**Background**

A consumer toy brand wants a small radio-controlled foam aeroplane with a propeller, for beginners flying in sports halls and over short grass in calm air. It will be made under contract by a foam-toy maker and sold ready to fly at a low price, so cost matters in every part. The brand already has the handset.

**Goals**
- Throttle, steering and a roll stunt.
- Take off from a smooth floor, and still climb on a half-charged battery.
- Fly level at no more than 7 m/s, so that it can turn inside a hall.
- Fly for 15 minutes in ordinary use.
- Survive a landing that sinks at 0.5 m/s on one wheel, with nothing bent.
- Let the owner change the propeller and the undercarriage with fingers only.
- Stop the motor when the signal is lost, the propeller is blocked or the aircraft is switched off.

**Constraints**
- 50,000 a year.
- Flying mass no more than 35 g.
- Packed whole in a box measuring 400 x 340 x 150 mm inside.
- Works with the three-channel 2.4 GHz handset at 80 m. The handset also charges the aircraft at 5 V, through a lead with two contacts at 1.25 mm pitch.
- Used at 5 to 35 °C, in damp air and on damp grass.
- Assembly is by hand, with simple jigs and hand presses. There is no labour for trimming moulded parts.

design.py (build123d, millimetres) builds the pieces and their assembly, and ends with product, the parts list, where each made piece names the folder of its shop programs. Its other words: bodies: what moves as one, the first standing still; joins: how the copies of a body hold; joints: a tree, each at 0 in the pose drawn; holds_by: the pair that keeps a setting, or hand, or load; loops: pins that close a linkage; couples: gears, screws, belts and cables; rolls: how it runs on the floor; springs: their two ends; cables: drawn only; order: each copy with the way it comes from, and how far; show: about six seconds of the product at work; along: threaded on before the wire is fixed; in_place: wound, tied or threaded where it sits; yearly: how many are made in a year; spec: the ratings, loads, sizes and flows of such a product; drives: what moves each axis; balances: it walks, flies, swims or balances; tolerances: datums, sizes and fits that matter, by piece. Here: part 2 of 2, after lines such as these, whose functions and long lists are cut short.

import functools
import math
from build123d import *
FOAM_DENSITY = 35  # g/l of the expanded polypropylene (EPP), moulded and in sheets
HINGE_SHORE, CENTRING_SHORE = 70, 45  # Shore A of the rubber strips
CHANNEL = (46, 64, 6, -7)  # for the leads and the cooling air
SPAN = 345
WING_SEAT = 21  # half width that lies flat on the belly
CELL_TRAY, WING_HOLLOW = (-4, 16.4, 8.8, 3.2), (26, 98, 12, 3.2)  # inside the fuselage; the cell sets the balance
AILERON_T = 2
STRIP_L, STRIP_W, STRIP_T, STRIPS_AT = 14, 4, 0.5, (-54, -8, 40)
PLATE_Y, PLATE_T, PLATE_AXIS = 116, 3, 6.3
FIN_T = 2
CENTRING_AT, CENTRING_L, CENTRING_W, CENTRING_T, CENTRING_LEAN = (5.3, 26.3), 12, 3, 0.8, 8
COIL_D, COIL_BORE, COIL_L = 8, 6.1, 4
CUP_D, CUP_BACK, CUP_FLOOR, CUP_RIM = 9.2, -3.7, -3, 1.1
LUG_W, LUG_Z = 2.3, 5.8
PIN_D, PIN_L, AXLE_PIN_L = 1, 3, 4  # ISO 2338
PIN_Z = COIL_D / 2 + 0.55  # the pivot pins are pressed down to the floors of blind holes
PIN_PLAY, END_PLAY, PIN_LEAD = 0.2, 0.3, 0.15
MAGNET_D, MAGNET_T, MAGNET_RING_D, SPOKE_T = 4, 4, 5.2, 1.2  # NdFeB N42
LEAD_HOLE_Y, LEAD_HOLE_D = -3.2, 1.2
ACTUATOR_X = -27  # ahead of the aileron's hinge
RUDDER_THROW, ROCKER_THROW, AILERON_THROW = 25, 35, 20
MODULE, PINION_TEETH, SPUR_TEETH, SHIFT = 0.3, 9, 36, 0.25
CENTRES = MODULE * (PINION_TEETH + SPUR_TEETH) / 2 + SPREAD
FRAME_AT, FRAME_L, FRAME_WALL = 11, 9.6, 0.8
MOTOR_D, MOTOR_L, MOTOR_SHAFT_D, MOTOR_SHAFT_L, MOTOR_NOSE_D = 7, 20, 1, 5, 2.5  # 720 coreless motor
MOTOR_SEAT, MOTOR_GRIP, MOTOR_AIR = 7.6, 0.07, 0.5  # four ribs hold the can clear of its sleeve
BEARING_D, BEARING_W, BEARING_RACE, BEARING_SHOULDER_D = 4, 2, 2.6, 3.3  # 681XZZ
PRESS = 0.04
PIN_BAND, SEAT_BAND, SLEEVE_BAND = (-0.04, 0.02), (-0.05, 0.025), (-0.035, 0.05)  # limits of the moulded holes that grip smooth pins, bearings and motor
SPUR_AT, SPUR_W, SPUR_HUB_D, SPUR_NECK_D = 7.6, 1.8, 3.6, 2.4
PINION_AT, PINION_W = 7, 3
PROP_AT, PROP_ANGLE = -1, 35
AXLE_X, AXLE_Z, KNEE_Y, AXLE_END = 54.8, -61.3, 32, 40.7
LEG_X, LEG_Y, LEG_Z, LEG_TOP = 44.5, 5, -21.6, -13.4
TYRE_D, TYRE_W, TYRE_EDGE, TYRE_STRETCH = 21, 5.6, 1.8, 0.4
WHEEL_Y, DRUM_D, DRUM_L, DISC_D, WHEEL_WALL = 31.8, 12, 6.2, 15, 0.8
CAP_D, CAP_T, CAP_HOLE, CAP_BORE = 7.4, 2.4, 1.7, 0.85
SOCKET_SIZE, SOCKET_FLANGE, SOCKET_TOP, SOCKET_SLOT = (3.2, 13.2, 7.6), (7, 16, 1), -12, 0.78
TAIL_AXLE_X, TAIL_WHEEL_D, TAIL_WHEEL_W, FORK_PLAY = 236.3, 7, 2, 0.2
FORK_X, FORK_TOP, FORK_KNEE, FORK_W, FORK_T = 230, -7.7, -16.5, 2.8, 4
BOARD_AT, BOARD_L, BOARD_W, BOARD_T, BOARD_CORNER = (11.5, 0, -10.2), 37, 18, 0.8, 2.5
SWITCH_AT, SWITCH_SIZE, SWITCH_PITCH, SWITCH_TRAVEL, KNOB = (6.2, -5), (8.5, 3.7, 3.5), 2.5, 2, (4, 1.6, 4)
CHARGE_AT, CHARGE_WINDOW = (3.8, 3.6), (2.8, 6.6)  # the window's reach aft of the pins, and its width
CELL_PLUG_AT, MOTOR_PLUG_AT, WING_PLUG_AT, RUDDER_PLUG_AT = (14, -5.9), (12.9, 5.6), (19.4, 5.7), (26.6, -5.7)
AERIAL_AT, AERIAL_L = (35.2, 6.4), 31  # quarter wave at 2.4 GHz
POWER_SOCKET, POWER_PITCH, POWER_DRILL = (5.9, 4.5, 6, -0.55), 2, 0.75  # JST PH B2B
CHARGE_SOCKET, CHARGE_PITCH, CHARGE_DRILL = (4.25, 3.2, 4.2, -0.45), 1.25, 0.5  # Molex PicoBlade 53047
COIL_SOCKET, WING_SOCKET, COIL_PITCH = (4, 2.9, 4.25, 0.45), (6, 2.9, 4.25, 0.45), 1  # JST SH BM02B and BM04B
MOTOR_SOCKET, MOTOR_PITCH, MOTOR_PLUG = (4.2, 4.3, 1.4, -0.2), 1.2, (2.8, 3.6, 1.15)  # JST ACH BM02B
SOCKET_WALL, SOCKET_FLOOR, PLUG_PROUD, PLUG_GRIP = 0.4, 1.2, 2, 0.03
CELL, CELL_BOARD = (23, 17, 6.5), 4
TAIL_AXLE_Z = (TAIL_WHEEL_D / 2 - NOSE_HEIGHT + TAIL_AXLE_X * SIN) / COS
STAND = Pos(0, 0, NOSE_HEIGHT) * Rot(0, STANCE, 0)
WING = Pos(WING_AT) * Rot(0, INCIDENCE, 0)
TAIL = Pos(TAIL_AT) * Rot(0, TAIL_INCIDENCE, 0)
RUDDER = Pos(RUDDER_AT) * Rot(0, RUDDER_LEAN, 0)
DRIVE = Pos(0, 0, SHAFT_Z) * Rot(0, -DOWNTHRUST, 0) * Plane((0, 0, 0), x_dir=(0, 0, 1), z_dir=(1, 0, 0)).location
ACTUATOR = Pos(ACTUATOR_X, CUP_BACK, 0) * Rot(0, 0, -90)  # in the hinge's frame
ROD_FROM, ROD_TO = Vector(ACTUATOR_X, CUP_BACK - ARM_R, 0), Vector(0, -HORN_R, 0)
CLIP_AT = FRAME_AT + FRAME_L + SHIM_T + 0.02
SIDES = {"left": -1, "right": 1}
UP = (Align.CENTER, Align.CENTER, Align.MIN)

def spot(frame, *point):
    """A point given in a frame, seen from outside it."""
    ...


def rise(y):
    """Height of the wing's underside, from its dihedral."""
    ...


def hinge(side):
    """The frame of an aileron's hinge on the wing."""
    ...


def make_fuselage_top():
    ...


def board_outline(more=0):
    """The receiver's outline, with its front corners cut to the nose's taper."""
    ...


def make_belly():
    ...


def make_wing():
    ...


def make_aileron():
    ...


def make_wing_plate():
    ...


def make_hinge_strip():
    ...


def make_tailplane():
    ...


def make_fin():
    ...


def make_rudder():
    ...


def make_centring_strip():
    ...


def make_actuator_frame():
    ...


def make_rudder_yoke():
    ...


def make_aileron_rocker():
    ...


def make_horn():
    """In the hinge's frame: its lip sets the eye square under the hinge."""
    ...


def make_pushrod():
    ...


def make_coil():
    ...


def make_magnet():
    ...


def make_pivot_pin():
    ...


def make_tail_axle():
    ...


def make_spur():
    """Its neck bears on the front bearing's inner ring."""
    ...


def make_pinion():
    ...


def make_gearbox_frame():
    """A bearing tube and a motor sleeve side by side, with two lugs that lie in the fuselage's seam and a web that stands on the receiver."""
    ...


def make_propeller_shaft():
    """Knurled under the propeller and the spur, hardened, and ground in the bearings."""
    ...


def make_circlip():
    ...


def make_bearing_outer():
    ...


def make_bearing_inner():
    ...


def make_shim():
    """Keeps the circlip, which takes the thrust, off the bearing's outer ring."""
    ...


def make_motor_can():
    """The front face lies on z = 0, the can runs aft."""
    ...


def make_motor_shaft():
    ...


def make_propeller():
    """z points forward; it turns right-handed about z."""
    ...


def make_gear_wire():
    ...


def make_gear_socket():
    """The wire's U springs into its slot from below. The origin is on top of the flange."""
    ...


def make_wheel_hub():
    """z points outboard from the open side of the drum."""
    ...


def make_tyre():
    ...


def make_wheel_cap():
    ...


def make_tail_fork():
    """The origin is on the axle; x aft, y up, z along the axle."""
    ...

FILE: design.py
def fork_gap():
    """The room between the cheeks, open downward."""
    depth, half = TAIL_WHEEL_D / 2 + 0.7, (TAIL_WHEEL_W + FORK_PLAY) / 2
    with BuildPart() as gap:
        with BuildSketch(Plane((0, 0, 0), x_dir=(0, 0, 1), z_dir=(0, -1, 0)).offset(-depth)):
            Rectangle(2 * half, 2 * TAIL_WHEEL_D)
        extrude(amount=depth + 30, taper=-0.6)
    return gap.part


def make_tail_wheel():
    with BuildPart() as wheel:
        Cylinder(TAIL_WHEEL_D / 2, TAIL_WHEEL_W)
        fillet(wheel.edges().filter_by(GeomType.CIRCLE), 0.7)
        Cylinder((PIN_D + PIN_PLAY) / 2, TAIL_WHEEL_W, mode=Mode.SUBTRACT)
    return wheel.part


# ---------------------------------------------------------------- Electrics

def board_holes():
    """x, y and drill of the leaded parts: switch, sockets and aerial."""
    holes = [(SWITCH_AT[0] + k * SWITCH_PITCH, SWITCH_AT[1], 0.9) for k in (-1, 0, 1)]
    holes += [(CELL_PLUG_AT[0], CELL_PLUG_AT[1] + side * POWER_PITCH / 2, POWER_DRILL) for side in (-1, 1)]
    holes += [(CHARGE_AT[0], CHARGE_AT[1] + side * CHARGE_PITCH / 2, CHARGE_DRILL) for side in (-1, 1)]
    return holes + [(*AERIAL_AT, 0.8)]


def make_receiver_board():
    with BuildPart() as board:
        extrude(board_outline(), amount=BOARD_T, dir=(0, 0, 1))
        for x, y, d in board_holes():
            with Locations((x, y, 0)):
                Cylinder(d / 2, BOARD_T, align=UP, mode=Mode.SUBTRACT)
    return board.part


def make_switch_body():
    length, width, height = SWITCH_SIZE
    with BuildPart() as body:
        Box(length, width, height, align=UP)
        with Locations((0, 0, height)):
            Box(KNOB[0] + SWITCH_TRAVEL, KNOB[1] + 0.1, 2, mode=Mode.SUBTRACT)
        with Locations((0, 0, -2)), GridLocations(SWITCH_PITCH, 0, 3, 1):
            Box(0.6, 0.4, 2, align=UP)
    return body.part


def make_switch_knob():
    length, width, height = KNOB
    with BuildPart() as knob:
        with Locations((0, 0, SWITCH_SIZE[2] - 0.95)):
            Box(length, width, height + 0.95, align=UP)
        fillet(knob.edges().filter_by(Axis.Y).group_by(Axis.Z)[-1], 0.6)
    return knob.part


def socket_shell(size):
    """A keyed header, open at the top; the poles lie along x."""
    length, width, height, aside = size
    with BuildPart() as shell, Locations((0, aside, 0)):
        Box(length, width, height, align=UP)
        with Locations((0, 0, SOCKET_FLOOR)):
            Box(length - 2 * SOCKET_WALL, width - 2 * SOCKET_WALL, height, align=UP, mode=Mode.SUBTRACT)
            with Locations((0, width / 2, 1)):
                Box(1, 2 * SOCKET_WALL, height, align=UP, mode=Mode.SUBTRACT)
    return shell.part


def plug(size):
    length, width, height, aside = size
    with BuildPart() as part:
        with Locations((0, aside, SOCKET_FLOOR)):
            Box(length - 2 * SOCKET_WALL, width - 2 * SOCKET_WALL + PLUG_GRIP, height - SOCKET_FLOOR + PLUG_PROUD, align=UP)
            chamfer(part.edges().group_by(Axis.Z)[0], 0.2)
            with Locations((0, width / 2 - SOCKET_WALL, 1.2)):  # key
                Box(0.9, 2 * SOCKET_WALL, height - SOCKET_FLOOR, align=UP)
        with Locations((0, aside, height + PLUG_PROUD / 2)):  # grip
            Box(length, width, PLUG_PROUD / 2, align=UP)
    return part.part


def leaded_socket(size, pitch, drill):
    """Its two square pins are clipped 1 mm beyond the board."""
    with BuildPart() as socket:
        add(socket_shell(size))
        with Locations((0, 0, -BOARD_T - 1)), GridLocations(pitch, 0, 2, 1):
            Box(0.64 * drill, 0.64 * drill, BOARD_T + 1, align=UP)
    return socket.part


def make_power_socket():
    return leaded_socket(POWER_SOCKET, POWER_PITCH, POWER_DRILL)


def make_charge_socket():
    return leaded_socket(CHARGE_SOCKET, CHARGE_PITCH, CHARGE_DRILL)


def make_coil_socket():
    return socket_shell(COIL_SOCKET)


def make_wing_socket():
    return socket_shell(WING_SOCKET)


def make_motor_socket():
    """A low header, open at the top and toward -y, where the leads leave."""
    length, width, height, aside = MOTOR_SOCKET
    with BuildPart() as socket:
        with Locations((0, aside, 0)):
            Box(length, width, height, align=UP)
        with Locations((0, aside - width / 2, height)):
            Box(*MOTOR_PLUG, align=(Align.CENTER, Align.MIN, Align.MAX), mode=Mode.SUBTRACT)
    return socket.part


def make_motor_plug():
    (_, width, height, aside), (across, along, thick) = MOTOR_SOCKET, MOTOR_PLUG
    with BuildPart() as part:
        with Locations((0, aside - width / 2 + along, height)):
            Box(across + PLUG_GRIP, along + 0.6, thick, align=(Align.CENTER, Align.MAX, Align.MAX))
        chamfer(part.edges().group_by(Axis.Z)[0], 0.15)
    return part.part


def make_wing_plug():
    return plug(WING_SOCKET)


def make_power_plug():
    return plug(POWER_SOCKET)


def make_coil_plug():
    return plug(COIL_SOCKET)


def make_cell():
    """The pouch runs aft from the origin, behind its protection board."""
    length, width, thick = CELL
    with BuildPart() as cell:
        with Locations((CELL_BOARD + length / 2, 0, 0)):
            Box(length, width, thick, align=UP)
        fillet(cell.edges().filter_by(Axis.X), 0.3 * thick)
        with Locations((CELL_BOARD / 2, 0, 0.8)):
            Box(CELL_BOARD, width - 3, thick - 1.6, align=UP)
    return cell.part


# ---------------------------------------------------------------- Places

BOARD = STAND * Pos(BOARD_AT)
SHAFT = STAND * DRIVE
MOTOR = SHAFT * Pos(CENTRES, 0, FRAME_AT + FRAME_WALL)
SWITCH = BOARD * Pos(SWITCH_AT) * Rot(180, 0, 0)
CHARGE = BOARD * Pos(CHARGE_AT) * Rot(180, 0, 0) * Rot(0, 0, 90)
CELL_PORT = BOARD * Pos(*CELL_PLUG_AT, BOARD_T) * Rot(0, 0, 90)
MOTOR_PORT, WING_PORT, RUDDER_PORT = (BOARD * Pos(*place, BOARD_T) for place in (MOTOR_PLUG_AT, WING_PLUG_AT, RUDDER_PLUG_AT))
BATTERY = STAND * WING * Pos(CELL_TRAY[1] - 0.4 - CELL[0] - CELL_BOARD, 0, CELL_TRAY[3])
HINGES = {name: STAND * WING * hinge(side) for name, side in SIDES.items()}
ACTUATORS = {**{name: frame * ACTUATOR for name, frame in HINGES.items()}, "rudder": STAND * RUDDER}
CENTRING = ACTUATORS["rudder"] * Pos(0, -FIN_T / 2, 0) * Rot(90, 0, 0) * Pos(CENTRING_AT) * Rot(0, 0, -CENTRING_LEAN)
ROD = Pos(ROD_FROM) * Rot(0, 0, math.degrees(math.atan2((ROD_TO - ROD_FROM).Y, (ROD_TO - ROD_FROM).X)))
AXLES = {name: STAND * Pos(AXLE_X, side * WHEEL_Y, AXLE_Z) * Rot(-90 * side, 0, 0) for name, side in SIDES.items()}
TAIL_AXLE = STAND * Pos(TAIL_AXLE_X, 0, TAIL_AXLE_Z) * Rot(90, 0, 0)
BEARINGS = [SHAFT * Pos(0, 0, z) for z in (FRAME_AT, FRAME_AT + FRAME_L - BEARING_W)]
UPRIGHT = Pos(0, FIN_T / 2, 0) * Rot(90, 0, 0)  # stands a sheet on the centre plane

if __name__ == "__main__":
    top, belly, wing, tailplane = make_fuselage_top(), make_belly(), make_wing(), make_tailplane()
    fin, rudder, aileron, wing_plate, tyre = make_fin(), make_rudder(), make_aileron(), make_wing_plate(), make_tyre()
    hinge_strip, horn, pushrod, rocker = make_hinge_strip(), make_horn(), make_pushrod(), make_aileron_rocker()
    actuator_frame, coil, magnet, pin = make_actuator_frame(), make_coil(), make_magnet(), make_pivot_pin()
    outer_ring, inner_ring, hub, cap = make_bearing_outer(), make_bearing_inner(), make_wheel_hub(), make_wheel_cap()
    assembly = Compound(children=[
        STAND * belly,  # Belly-1
        STAND * top,  # Fuselage top-1
        STAND * WING * wing,  # Wing-1
        *[STAND * WING * Pos(0, side * PLATE_Y + PLATE_T / 2, 0) * Rot(90, 0, 0) * wing_plate for side in SIDES.values()],  # Wing plate
        HINGES["left"] * Pos(0, AILERON_T, 0) * Rot(90, 0, 0) * aileron,  # Aileron-1
        HINGES["right"] * Rot(-90, 0, 0) * aileron,  # Aileron-2
        *[HINGES[name] * Pos(0, 0, -side * z) * Rot(90, 0, 0) * hinge_strip for name, side in SIDES.items() for z in STRIPS_AT],  # Hinge strip
        *[frame * horn for frame in HINGES.values()],  # Horn
        *[frame * ROD * pushrod for frame in HINGES.values()],  # Pushrod
        STAND * TAIL * tailplane,  # Tailplane-1
        STAND * UPRIGHT * fin,  # Fin-1
        ACTUATORS["rudder"] * UPRIGHT * rudder,  # Rudder-1
        CENTRING * make_centring_strip(),  # Centring strip-1
        *[frame * actuator_frame for frame in ACTUATORS.values()],  # Actuator frame
        *[frame * coil for frame in ACTUATORS.values()],  # Coil
        *[frame * Pos(0, MAGNET_T / 2, 0) * Rot(90, 0, 0) * magnet for frame in ACTUATORS.values()],  # Magnet
        *[ACTUATORS[name] * rocker for name in SIDES],  # Aileron rocker
        ACTUATORS["rudder"] * make_rudder_yoke(),  # Rudder yoke-1
        *[frame * Pos(0, 0, z) * pin for frame in ACTUATORS.values() for z in (PIN_Z, -PIN_Z - PIN_L)],  # Pivot pin
        TAIL_AXLE * Pos(0, 0, -AXLE_PIN_L / 2) * make_tail_axle(),  # Tail axle-1
        SHAFT * Pos(0, 0, FRAME_AT) * make_gearbox_frame(),  # Gearbox frame-1
        *[frame * outer_ring for frame in BEARINGS],  # Bearing outer ring
        *[frame * inner_ring for frame in BEARINGS],  # Bearing inner ring
        MOTOR * make_motor_can(),  # Motor can-1
        MOTOR * make_motor_shaft(),  # Motor shaft-1
        SHAFT * Pos(CENTRES, 0, PINION_AT) * make_pinion(),  # Pinion-1
        SHAFT * Pos(0, 0, SPUR_AT) * make_spur(),  # Spur gear-1
        SHAFT * make_propeller_shaft(),  # Propeller shaft-1
        SHAFT * Pos(0, 0, FRAME_AT + FRAME_L) * make_shim(),  # Shim washer-1
        SHAFT * Pos(0, 0, CLIP_AT) * make_circlip(),  # Circlip-1
        SHAFT * Pos(0, 0, PROP_AT) * Rot(180, 0, 0) * Rot(0, 0, 90 - PROP_ANGLE) * make_propeller(),  # Propeller-1
        BOARD * make_receiver_board(),  # Receiver board-1
        SWITCH * make_switch_body(),  # Switch body-1
        SWITCH * Pos(-SWITCH_TRAVEL / 2, 0, 0) * make_switch_knob(),  # Switch knob-1
        CHARGE * make_charge_socket(),  # Charge socket-1
        CELL_PORT * make_power_socket(),  # Power socket-1
        CELL_PORT * make_power_plug(),  # Power plug-1
        MOTOR_PORT * make_motor_socket(),  # Motor socket-1
        MOTOR_PORT * make_motor_plug(),  # Motor plug-1
        WING_PORT * make_wing_socket(),  # Wing socket-1
        WING_PORT * make_wing_plug(),  # Wing plug-1
        RUDDER_PORT * make_coil_socket(),  # Coil socket-1
        RUDDER_PORT * make_coil_plug(),  # Coil plug-1
        BATTERY * make_cell(),  # Battery cell-1
        STAND * Pos(LEG_X, 0, SOCKET_TOP) * make_gear_socket(),  # Undercarriage socket-1
        STAND * make_gear_wire(),  # Undercarriage wire-1
        *[frame * hub for frame in AXLES.values()],  # Wheel hub
        *[frame * Pos(0, 0, DRUM_L - TYRE_W / 2) * tyre for frame in AXLES.values()],  # Tyre
        *[frame * Pos(0, 0, AXLE_END - WHEEL_Y - CAP_HOLE) * cap for frame in AXLES.values()],  # Wheel cap
        TAIL_AXLE * make_tail_fork(),  # Tail fork-1
        TAIL_AXLE * make_tail_wheel(),  # Tail wheel-1
    ])


def at(frame, *point):
    return tuple(spot(frame, *(point or (0, 0, 0))))


def way(frame, *direction):
    return tuple((spot(frame, *direction) - frame.position).normalized())


def made(name, material, finish, **more):
    return {name: {"folder": name.lower().replace(" ", "_"), "material": material, "finish": finish, **more}}


def bought(name, what, material, finish, grams):
    return {name: {"bought": what, "material": material, "finish": finish, "grams": grams}}


def holes(band, d, *places):
    return [{"at": place, "d": d, "size": band} for place in places]


def turning(name, frame, moves, throw=None, on="airframe", **more):
    return {"name": name, "type": "hinge", "on": on, "moves": moves, "at": at(frame), "axis": way(frame, 0, 0, 1), **({"range": [-throw, throw]} if throw else {}), **more}


def put(frame, direction, travel, *copies):
    return {"put": list(copies), "from": way(frame, *direction), "travel": travel}


def pair(d, colours, *runs):
    """Two leads side by side. Each point of the way: frame, place, direction, and the step from the middle to one lead."""
    return [{"d": d, "finish": colour, "through": [["airframe", at(frame, *(Vector(place) + Vector(step) * k)), way(frame, *direction)] for frame, place, direction, step in runs]}
            for k, colour in zip((1, -1), colours)]


def actuator_steps(name, k, yoke_copy):
    frame = ACTUATORS[name]
    return [{"group": f"{name} yoke", "steps": [{"put": [yoke_copy]}, put(frame, (0, 1, 0), 8, f"Magnet-{k}")]},
            {"group": f"{name} actuator", "steps": [
                {"put": [f"Actuator frame-{k}"]}, put(frame, (1, 0, 0), 10, f"Coil-{k}"), put(frame, (1, 0, 0), 12, f"@{name} yoke"),
                put(frame, (0, 0, 1), 8, f"Pivot pin-{2 * k - 1}"), put(frame, (0, 0, -1), 8, f"Pivot pin-{2 * k}")]}]


def wing_leads(name, side):
    """Both wings' pairs end in one plug, the left one on its first two poles."""
    x, y, _ = spot(hinge(side), ACTUATOR_X + LEAD_HOLE_Y, 0, 0)
    wing_frame, plug_x = STAND * WING, BOARD_AT[0] + WING_PLUG_AT[0] + side * COIL_PITCH
    return pair(COIL_LEAD, COPPER,
                (ACTUATORS[name], (CUP_FLOOR, LEAD_HOLE_Y, 0), (-1, 0, 0), (0, 0.2, 0)),
                (wing_frame, (x, y - side * 1.6, rise(y) + 0.7), (0, -side, 0), (0.2, 0, 0)),
                (wing_frame, (x, side * WING_SEAT, 0.7), (0, -side, 0), (0.2, 0, 0)),
                (wing_frame, (x, side * 9, 0.7), (0, -side, 0), (0.2, 0, 0)),
                (wing_frame, (x - 1, side * 3.6, -2), (-1, 0, -1), (0, side * -0.2, 0)),
                (STAND, (CHANNEL[1] - 5, side * 3.2, -2.2), (-1, 0, 0), (0, side * -0.2, 0)),
                (STAND, (CHANNEL[0], 1.6 + side * 1.6, -1.6), (-1, 0.1, 0.1), (0, side * -0.2, 0)),
                (STAND, (plug_x + 3, WING_PLUG_AT[1] - 1.2 + side * 0.8, -1), (-1, 0.2, 0), (0, side * -0.2, 0)),
                (WING_PORT, (side * COIL_PITCH, 0, WING_SOCKET[2] + PLUG_PROUD), (0, 0, -1), (-COIL_PITCH / 2, 0, 0)))


POWER_LEAD, COIL_LEAD = 0.6, 0.25  # the coils have tails of thicker wire, soldered into their terminals
RED_BLACK, COPPER = ("red plastic", "black plastic"), ("#4a2a1c plastic", "#4a2a1c plastic")
BLACK, RED, BLUE, SKY = "#1d1d1f plastic", "#e8231c plastic", "#1478dc plastic", "#22aef0 plastic"
MOTOR_NAME = "coreless brushed motor 7 x 20, shaft 1.0, 3.7 V, 43000 rpm, 2.3 A at stall"
BEARING_NAME = "miniature ball bearing 681XZZ, 1.5 x 4 x 2"
SWITCH_NAME = "slide switch SS12D00 with knob cap, SPDT, 8.5 x 3.7, 2 mm travel, 50 V 0.5 A"
# N m of a coil at 92 mA: 0.0003 in the middle, and these at full throw. The linkage makes 0.00047 of it at the aileron,
# which asks 0.00017 for its strips and 0.0003 for the air at 5 m/s. The rudder asks 0.00017 in all.
ROCKER_TORQUE, RUDDER_TORQUE = 0.00024, 0.00027
EPP = {"grade": f"EPP {FOAM_DENSITY} g/l"}
AFT, FORE, ABOVE, BELOW, ALONG, AGAINST = (1, 0, 0), (-1, 0, 0), (0, 0, 1), (0, 0, -1), (0, 0, 1), (0, 0, -1)
NUMBERED = list(enumerate(SIDES, 1))
PORTS = ("Power", "Motor", "Wing", "Coil")

product = {
    "name": "RC foam propeller airplane, toy",
    "yearly": 50000,
    "balances": True,  # it flies
    "pieces": {
        # All foam is EPP of FOAM_DENSITY: the bead moulds are charged and the sheets ordered so. It then weighs 29 g and
        **made("Belly", "foam", BLACK, **EPP), **made("Fuselage top", "foam", BLACK, **EPP), **made("Wing", "foam", BLUE, **EPP),
        **made("Wing plate", "foam", BLACK, **EPP), **made("Aileron", "foam", RED, **EPP), **made("Tailplane", "foam", SKY, **EPP),
        **made("Fin", "foam", RED, **EPP), **made("Rudder", "foam", RED, **EPP),
        **made("Hinge strip", "rubber NR", "black rubber", grade=f"{HINGE_SHORE} Shore A"),
        **made("Centring strip", "rubber NR", "#eceef2 plastic", grade=f"{CENTRING_SHORE} Shore A"),
        **made("Horn", "PA6", BLACK), **made("Pushrod", "stainless spring steel 301", "steel"),
        **made("Actuator frame", "PA6", BLACK), **made("Aileron rocker", "PA6", BLACK), **made("Rudder yoke", "PA6", BLACK),
        **bought("Coil", f"self-bonded air coil {COIL_D} x {COIL_BORE} x {COIL_L}, 430 turns, 40 ohm, 3.7 V", "copper", "copper", 0.37),
        "Magnet": {"bought": f"MAGNET {MAGNET_D}x{MAGNET_T}"},
        "Pivot pin": {"bought": f"ISO2338 {PIN_D}x{PIN_L}"}, "Tail axle": {"bought": f"ISO2338 {PIN_D}x{AXLE_PIN_L}"},
        **made("Gearbox frame", "PA6", BLACK), **made("Pinion", "PA6", "white plastic"), **made("Spur gear", "acetal (POM)", "white plastic"),
        **bought("Bearing outer ring", BEARING_NAME, "bearing steel", "steel", 0.08), **bought("Bearing inner ring", BEARING_NAME, "bearing steel", "steel", 0.04),
        **bought("Motor can", MOTOR_NAME, "steel, nickel plated", "nickel", 3.5), **bought("Motor shaft", MOTOR_NAME, "stainless steel", "steel", 0.14),
        **made("Propeller shaft", "stainless steel 420", "steel"), **bought("Circlip", "E-clip DIN 6799 size 1.2", "spring steel", "blackened steel", 0.01),
        **bought("Shim washer", "shim washer for a 1.5 shaft, 2.4 x 0.2", "stainless steel", "steel", 0.004),
        **made("Propeller", "PP", "#25272b plastic"),
        **made("Receiver board", "FR4", "green"),
        **bought("Switch body", SWITCH_NAME, "zinc steel", "zinc steel", 0.24), **bought("Switch knob", SWITCH_NAME, "pom", "black plastic", 0.04),
        **bought("Charge socket", "connector Molex PicoBlade 53047-0210, 2 contacts, 1.25 mm, 1 A", "PA66", "white plastic", 0.05),
        **bought("Power socket", "connector JST PH B2B-PH-K, 2 contacts, 2 mm, 2 A", "PA66", "white plastic", 0.13),
        **bought("Power plug", "connector JST PH PHR-2 with 2 crimp terminals, 2 A", "PA66", "white plastic", 0.11),
        **bought("Motor socket", "connector JST ACH BM02B-ACHSS, 2 contacts, 1.2 mm, 2 A", "LCP", "white plastic", 0.03),
        **bought("Motor plug", "connector JST ACH ACHR-02V with 2 crimp terminals, 2 A", "PBT", "white plastic", 0.02),
        **bought("Wing socket", "connector JST SH BM04B-SRSS, 4 contacts, 1 mm, 1 A", "PA9T", "white plastic", 0.08),
        **bought("Wing plug", "connector JST SH SHR-04V with 4 crimp terminals, 1 A", "PBT", "white plastic", 0.04),
        **bought("Coil socket", "connector JST SH BM02B-SRSS, 2 contacts, 1 mm, 1 A", "PA9T", "white plastic", 0.05),
        **bought("Coil plug", "connector JST SH SHR-02V with 2 crimp terminals, 1 A", "PBT", "white plastic", 0.02),
        **bought("Battery cell", "lithium polymer pouch cell 651723, 3.7 V, 0.15 Ah, 20 C, 2 C charge, with protection board and PTC thermistor", "foil pouch, lithium polymer", "silver foil", 4.3),
        **made("Undercarriage socket", "ABS", BLACK), **made("Undercarriage wire", "stainless spring steel 301", "steel"),
        **made("Wheel hub", "PP", BLACK), **made("Tyre", "foam", BLACK, **EPP), **made("Wheel cap", "ABS", BLACK),
        **made("Tail fork", "PA6", BLACK), **made("Tail wheel", "PP", BLACK),
    },
    "bodies": {
        "airframe": ["Belly-1"],
        "propeller": ["Propeller-1", "Propeller shaft-1", "Spur gear-1", "Shim washer-1", "Circlip-1", "Bearing inner ring-1", "Bearing inner ring-2"],
        "motor rotor": ["Motor shaft-1", "Pinion-1"],
        "rudder": ["Rudder-1", "Rudder yoke-1", "Magnet-3"],
        **{f"{name} rocker": [f"Aileron rocker-{k}", f"Magnet-{k}"] for k, name in NUMBERED},
        **{f"{name} pushrod": [f"Pushrod-{k}"] for k, name in NUMBERED},
        **{f"{name} aileron": [f"Aileron-{k}", f"Horn-{k}"] for k, name in NUMBERED},
        **{f"{name} wheel": [f"Wheel hub-{k}", f"Tyre-{k}"] for k, name in NUMBERED},
        "tail wheel": ["Tail wheel-1"],
        "switch knob": ["Switch knob-1"],
    },
    "joins": [
        # Foam takes a contact adhesive for polyolefins; coils, magnets and caps a thick cyanoacrylate.
        # The cell is built in and charged in place: to change it or the board, the fuselage's seam is cut and glued again.
        *[[copy, "Belly-1", "glue"] for copy in ("Fuselage top-1", "Wing-1", "Tailplane-1", "Gearbox frame-1", "Receiver board-1", "Undercarriage socket-1", "Tail fork-1")],
        *[[copy, "Wing-1", "glue"] for copy in ("Fuselage top-1", "Battery cell-1", "Wing plate-1", "Wing plate-2", "Actuator frame-1", "Actuator frame-2")],
        *[[copy, "Fin-1", "glue"] for copy in ("Fuselage top-1", "Tailplane-1", "Actuator frame-3", "Centring strip-1")],
        # The outer hinge strips are glued to the aileron too, and the centring strip to the rudder; they stand under springs
        *[[f"Hinge strip-{k}", "Wing-1", "glue"] for k in range(1, 7)],
        *[[f"Hinge strip-{3 * k - 1}", f"Aileron-{k}", "glue"] for k in (1, 2)],
        *[[f"Horn-{k}", f"Aileron-{k}", "glue"] for k in (1, 2)],
        *[[f"Coil-{k}", f"Actuator frame-{k}", "glue"] for k in (1, 2, 3)],
        *[[f"Magnet-{k}", holder, "glue"] for k, holder in enumerate(("Aileron rocker-1", "Aileron rocker-2", "Rudder yoke-1"), 1)],
        ["Rudder-1", "Rudder yoke-1", "glue"], ["Gearbox frame-1", "Fuselage top-1", "glue"],
        *[[f"Pivot pin-{k}", f"Actuator frame-{(k + 1) // 2}", "press"] for k in range(1, 7)], ["Tail axle-1", "Tail fork-1", "press"],
        *[[copy, "Gearbox frame-1", "press"] for copy in ("Bearing outer ring-1", "Bearing outer ring-2", "Motor can-1")],
        # The ribs centre the motor. A drop of toughened epoxy in the ramp of each holds it when the nylon is warm and damp; the air gaps stay open
        ["Motor can-1", "Gearbox frame-1", "glue"],
        # Spur and propeller sit on knurls. The inner rings are a push fit, held between spur and circlip
        *[[copy, "Propeller shaft-1", "press"] for copy in ("Bearing inner ring-1", "Bearing inner ring-2", "Spur gear-1", "Propeller-1")],
        ["Pinion-1", "Motor shaft-1", "press"], ["Circlip-1", "Propeller shaft-1", "snap"],
        *[[copy, "Receiver board-1", "solder"] for copy in ("Switch body-1", "Charge socket-1", *(f"{port} socket-1" for port in PORTS))],
        # The plugs are held by the detents and contacts of their sockets
        *[[f"{port} plug-1", f"{port} socket-1", "press"] for port in PORTS],
        ["Undercarriage wire-1", "Undercarriage socket-1", "press"],  # sprung in, and can be pulled out
        *[[f"Wheel cap-{k}", "Undercarriage wire-1", "glue"] for k in (1, 2)],
        *[[f"Tyre-{k}", f"Wheel hub-{k}", "press"] for k in (1, 2)],  # stretched on
    ],
    "joints": [
        turning("propeller", SHAFT * Pos(0, 0, FRAME_AT + FRAME_L / 2) * Rot(180, 0, 0), "propeller"),
        turning("motor", MOTOR * Rot(180, 0, 0), "motor rotor"),
        turning("rudder", ACTUATORS["rudder"], "rudder", RUDDER_THROW),
        *[turning(f"{name} actuator", ACTUATORS[name], f"{name} rocker", ROCKER_THROW) for name in SIDES],
        *[turning(f"{name} pushrod", HINGES[name] * ROD, f"{name} pushrod", on=f"{name} rocker") for name in SIDES],
        # All three strips bend. They are glued flat: the aileron hangs 4 degrees at rest and floats 2 up in flight
        *[turning(f"{name} aileron", HINGES[name], f"{name} aileron", AILERON_THROW, flexes=f"Hinge strip-{3 * k - 1}") for k, name in NUMBERED],
        *[turning(f"{name} wheel", AXLES[name] * Pos(0, 0, DRUM_L / 2), f"{name} wheel") for name in SIDES],
        turning("tail wheel", TAIL_AXLE, "tail wheel"),
        {"name": "power switch", "type": "slide", "on": "airframe", "moves": "switch knob", "at": at(SWITCH, 0, 0, SWITCH_SIZE[2]), "axis": way(SWITCH, *AFT),
         "range": [0, SWITCH_TRAVEL], "holds_by": ["Switch knob-1", "Switch body-1"]},
    ],
    "loops": [{"between": [f"{name} pushrod", f"{name} aileron"], "at": at(frame, *ROD_TO), "axis": way(frame, *ALONG)} for name, frame in HINGES.items()],

    "couples": [{"follows": "motor", "drive": "propeller", "ratio": -SPUR_TEETH / PINION_TEETH, "between": ["Pinion-1", "Spur gear-1"]}],
    "rolls": {"along": FORE, "wheels": [["left wheel", "Tyre-1"], ["right wheel", "Tyre-2"], ["tail wheel", "Tail wheel-1"]]},
    "springs": [
        {"copy": "Centring strip-1", "from": ["airframe", at(CENTRING, 0, 0, 0.4)], "to": ["rudder", at(CENTRING, 0, 0.9 - CENTRING_L, 0.4)]},
        # The outer strips of each aileron bend with the middle one and help to centre it
        *[{"copy": f"Hinge strip-{3 * k - 2 + n}", "from": ["airframe", at(HINGES[name], 1 - STRIP_L / 2, -STRIP_T / 2, -SIDES[name] * STRIPS_AT[n])],
           "to": [f"{name} aileron", at(HINGES[name], STRIP_L / 2 - 1, -STRIP_T / 2, -SIDES[name] * STRIPS_AT[n])]} for k, name in NUMBERED for n in (0, 2)],
    ],
    "drives": [
        {"joint": "propeller", "by": ["Motor can-1", "Motor shaft-1"], "rated": 0.0018, "peak": 0.0061, "speed": 64500},  # peak at stall, speed without load
        *[{"joint": joint, "by": [f"Coil-{k}", f"Magnet-{k}"], "rated": torque, "peak": torque, "speed": 400}
          for k, joint, torque in ((1, "left actuator", ROCKER_TORQUE), (2, "right actuator", ROCKER_TORQUE), (3, "rudder", RUDDER_TORQUE))],
    ],
    # Rails: the cell, 3.7 V and 3 A, reaches socket J1, red on pin 1. Switch SW1 passes 0.3 A to the receiver and the bridges,
    # or, when off, joins the cell to the charger U7 (0.3 A), which takes 5 V from socket J2.
    # The motor's rail comes from the cell through transistor Q2 (4 A), which conducts only while SW1 is on.
    # The regulator U4 gives 3 V, 20 mA to radio U1 and controller U2, which also reads the cell's voltage.
    # Motor, 0.75 A at full power and 1.9 A at stall on this cell: transistor Q1 with diode D1 and shunt R9, socket J3, red on pin 2.
    # Aileron coils, 92 mA each: bridges U6 and U3, socket J4, pairs glued in the wing's grooves.
    # Rudder coil, 92 mA: bridge U5, socket J6, pair glued down the fin.
    # There is no brake, encoder or fan. The switch is the stop: it takes the supply off motor and coils, whatever Q1 and the controller do.
    # The controller cuts the motor when the signal is lost, the cell is flat, or the shunt shows over 1.1 A for 0.3 s (a blocked propeller).
    "cables": [
        *pair(POWER_LEAD, RED_BLACK,
              (BATTERY, (CELL_BOARD / 2, -4, 0.8), BELOW, (0, -0.8, 0)),
              (STAND, (31, -5.2, 1.6), (-1, -0.2, -0.25), (0, -0.9, 0)),
              (STAND, (27.8, -5.8, 0.8), (-1, -0.1, -0.2), (0, -1, 0)),
              (CELL_PORT, (0, 0, POWER_SOCKET[2] + PLUG_PROUD), BELOW, (-POWER_PITCH / 2, 0, 0))),
        *pair(POWER_LEAD, RED_BLACK,
              (MOTOR, (0, 0, MOTOR_L - 0.4), ALONG, (0, -1, 0)),
              (STAND, (32.8, 0, 6.5), BELOW, (0, 0.8, 0)),
              (STAND, (28, -0.6, -0.6), (-1, -0.1, -0.8), (0.5, 0.5, 0)),
              (MOTOR_PORT, (0, -6, 3.6), (0, 0, -1), (MOTOR_PITCH / 2, 0, 0)),
              (MOTOR_PORT, (0, MOTOR_SOCKET[3] - MOTOR_SOCKET[1] / 2 - 0.6, 0.9), (0, 1, 0), (MOTOR_PITCH / 2, 0, 0))),
        *[lead for name, side in SIDES.items() for lead in wing_leads(name, side)],
        *pair(COIL_LEAD, COPPER,
              (ACTUATORS["rudder"], (CUP_FLOOR, LEAD_HOLE_Y, 0), FORE, (0, 0, 0.15)),
              (ACTUATORS["rudder"], (-6.5, -2.2, -3), (-0.6, 0.2, -1), (-0.15, 0, 0)),
              (STAND, (232.5, -1.2, 23.6), (-1, 0, -0.6), (0, 0, 0.15)),
              (STAND, (210.6, -1.4, 5.6), (-1, 0, -1), (0, 0, 0.18)),
              (STAND, (208.4, -1.8, 1), BELOW, (-0.15, 0, 0)),
              (STAND, (208.2, -1.8, -4.6), BELOW, (-0.15, 0, 0)),
              (STAND, (203, -2, -9), FORE, (0, 0.15, 0)),
              (STAND, (100, -2, -5.4), FORE, (0, 0.15, 0)),
              (STAND, (80, -3, -5.4), FORE, (0, 0.15, 0)),
              (STAND, (41.5, -5, -1.8), FORE, (0, 0.15, 0)),
              (RUDDER_PORT, (0, 0, COIL_SOCKET[2] + PLUG_PROUD), BELOW, (-COIL_PITCH / 2, 0, 0))),
        {"d": 0.5, "finish": "white plastic", "through": [  # the aerial, whose far end is free
            ["airframe", at(BOARD, *AERIAL_AT, BOARD_T), way(BOARD, *ABOVE)],
            ["airframe", at(BOARD, AERIAL_AT[0] + 4, 4.6, 6), way(BOARD, *AFT)],
            ["airframe", at(BOARD, AERIAL_AT[0] + AERIAL_L - 4, 4.6, 6), way(BOARD, *AFT)]]},
    ],
    "order": [
        {"group": "motor", "steps": [{"put": ["Motor can-1", "Motor shaft-1"]}, put(SHAFT, AGAINST, 8, "Pinion-1")]},
        # Spur and propeller are pressed on while the bare shaft stands on an anvil
        {"group": "shaft", "steps": [{"put": ["Propeller shaft-1"]}, put(SHAFT, ALONG, 18, "Spur gear-1"), put(SHAFT, AGAINST, 12, "Propeller-1")]},
        {"group": "gearbox", "steps": [
            {"put": ["Gearbox frame-1"]},
            put(SHAFT, AGAINST, 6, "Bearing outer ring-1", "Bearing inner ring-1"), put(SHAFT, ALONG, 6, "Bearing outer ring-2", "Bearing inner ring-2"),
            put(SHAFT, ALONG, 18, "@motor"), put(SHAFT, AGAINST, 18, "@shaft"), put(SHAFT, ALONG, 10, "Shim washer-1"), put(SHAFT, (0, 1, 0), 16, "Circlip-1")]},
        {"group": "receiver", "steps": [
            {"put": ["Receiver board-1"]}, put(BOARD, BELOW, 8, "Switch body-1", "Switch knob-1"), put(BOARD, BELOW, 8, "Charge socket-1"),
            put(BOARD, ABOVE, 8, *(f"{port} socket-1" for port in PORTS))]},
        {"group": "tail wheel", "steps": [{"put": ["Tail fork-1"]}, put(TAIL_AXLE, (0, -1, 0), 10, "Tail wheel-1"), put(TAIL_AXLE, ALONG, 8, "Tail axle-1")]},
        *[step for k, name in NUMBERED for step in (
            *actuator_steps(name, k, f"Aileron rocker-{k}"),
            # Actuator and horn are still loose, so that each can be swung over its Z-bend
            {"group": f"{name} linkage", "steps": [
                {"put": [f"@{name} actuator"]}, put(HINGES[name], (0, -1, 0), 8, f"Horn-{k}"), {"put": [f"Pushrod-{k}"], "in_place": "threaded"}]},
            {"group": f"{name} wheel", "steps": [{"put": [f"Wheel hub-{k}"]}, put(AXLES[name], AGAINST, 10, f"Tyre-{k}")]})],
        {"group": "wing", "steps": [{"put": ["Wing-1"]}, *[step for k, name in NUMBERED for step in (
            put(HINGES[name], (0, -1, 0), 15, f"Hinge strip-{3 * k - 2}", f"Hinge strip-{3 * k - 1}", f"Hinge strip-{3 * k}"),
            put(HINGES[name], (1, 1, 0), 30, f"Aileron-{k}"),
            put(HINGES[name], (0, -1, 0), 12, f"@{name} linkage"),
            put(STAND * WING, FORE, 70, f"Wing plate-{k}"))]]},
        *actuator_steps("rudder", 3, "Rudder yoke-1"),
        {"group": "fin", "steps": [
            {"put": ["Fin-1"]}, put(ACTUATORS["rudder"], AFT, 35, "@rudder actuator"), put(ACTUATORS["rudder"], (1, 0, 0), 30, "Rudder-1"),
            put(STAND, (0, -1, 0), 8, "Centring strip-1")]},
        {"put": ["Belly-1"]},
        put(STAND, ABOVE, 30, "Undercarriage socket-1"), put(STAND, ABOVE, 30, "@receiver"),
        # Each plug hangs on its leads, and goes in while its motor, cell or coil still lies beside the belly
        put(STAND, ABOVE, 20, "Power plug-1", "Motor plug-1"), put(STAND, ABOVE, 50, "@gearbox"), put(STAND, ABOVE, 20, "Wing plug-1", "Coil plug-1"),
        put(STAND, BELOW, 15, "@tail wheel"), put(STAND, ABOVE, 50, "@wing"), put(STAND * WING, ABOVE, 20, "Battery cell-1"),
        put(STAND, ABOVE, 20, "Tailplane-1"), put(STAND, ABOVE, 40, "Fuselage top-1"),
        put(STAND, ABOVE, 25, "@fin"), put(STAND, BELOW, 15, "Undercarriage wire-1"),
        *[step for k, name in NUMBERED for step in (put(AXLES[name], ALONG, 14, f"@{name} wheel"), put(AXLES[name], ALONG, 8, f"Wheel cap-{k}"))],
    ],
    "tolerances": {
        "Pinion": {"features": holes(PIN_BAND, MOTOR_SHAFT_D - PRESS, (0, 0, PINION_W / 2))},
        "Actuator frame": {"features": holes(PIN_BAND, PIN_D - PRESS, *[(0, 0, side * (PIN_Z + LUG_Z) / 2) for side in SIDES.values()])},
        "Tail fork": {"features": holes(PIN_BAND, PIN_D - PRESS, *[(0, 0, side * (FORK_T + TAIL_WHEEL_W) / 4) for side in SIDES.values()])},
        "Gearbox frame": {"features": [
            *holes(SEAT_BAND, BEARING_D - PRESS, (0, 0, BEARING_W / 2), (0, 0, FRAME_L - BEARING_W / 2)),
            *holes(SLEEVE_BAND, MOTOR_D - MOTOR_GRIP, (CENTRES, 0, FRAME_L / 2))]},
    },
    "show": [
        {"move": {"rudder": RUDDER_THROW, "left actuator": ROCKER_THROW, "right actuator": -ROCKER_THROW, "propeller": 360}, "seconds": 1.2},
        {"move": {"rudder": -RUDDER_THROW, "left actuator": -ROCKER_THROW, "right actuator": ROCKER_THROW, "propeller": 1440}, "seconds": 1.6, "steady": True},
        {"move": {"rudder": 0, "left actuator": 0, "right actuator": 0, "propeller": 2520}, "seconds": 1, "steady": True},
        {"move": {"propeller": 6120, "roll": 200}, "seconds": 2.2, "steady": True},
    ],
    "spec": {"grams": 26, "size": [296, SPAN, None], "volts": 3.7, "watts": 1.9, "run_hours": 0.25},
}
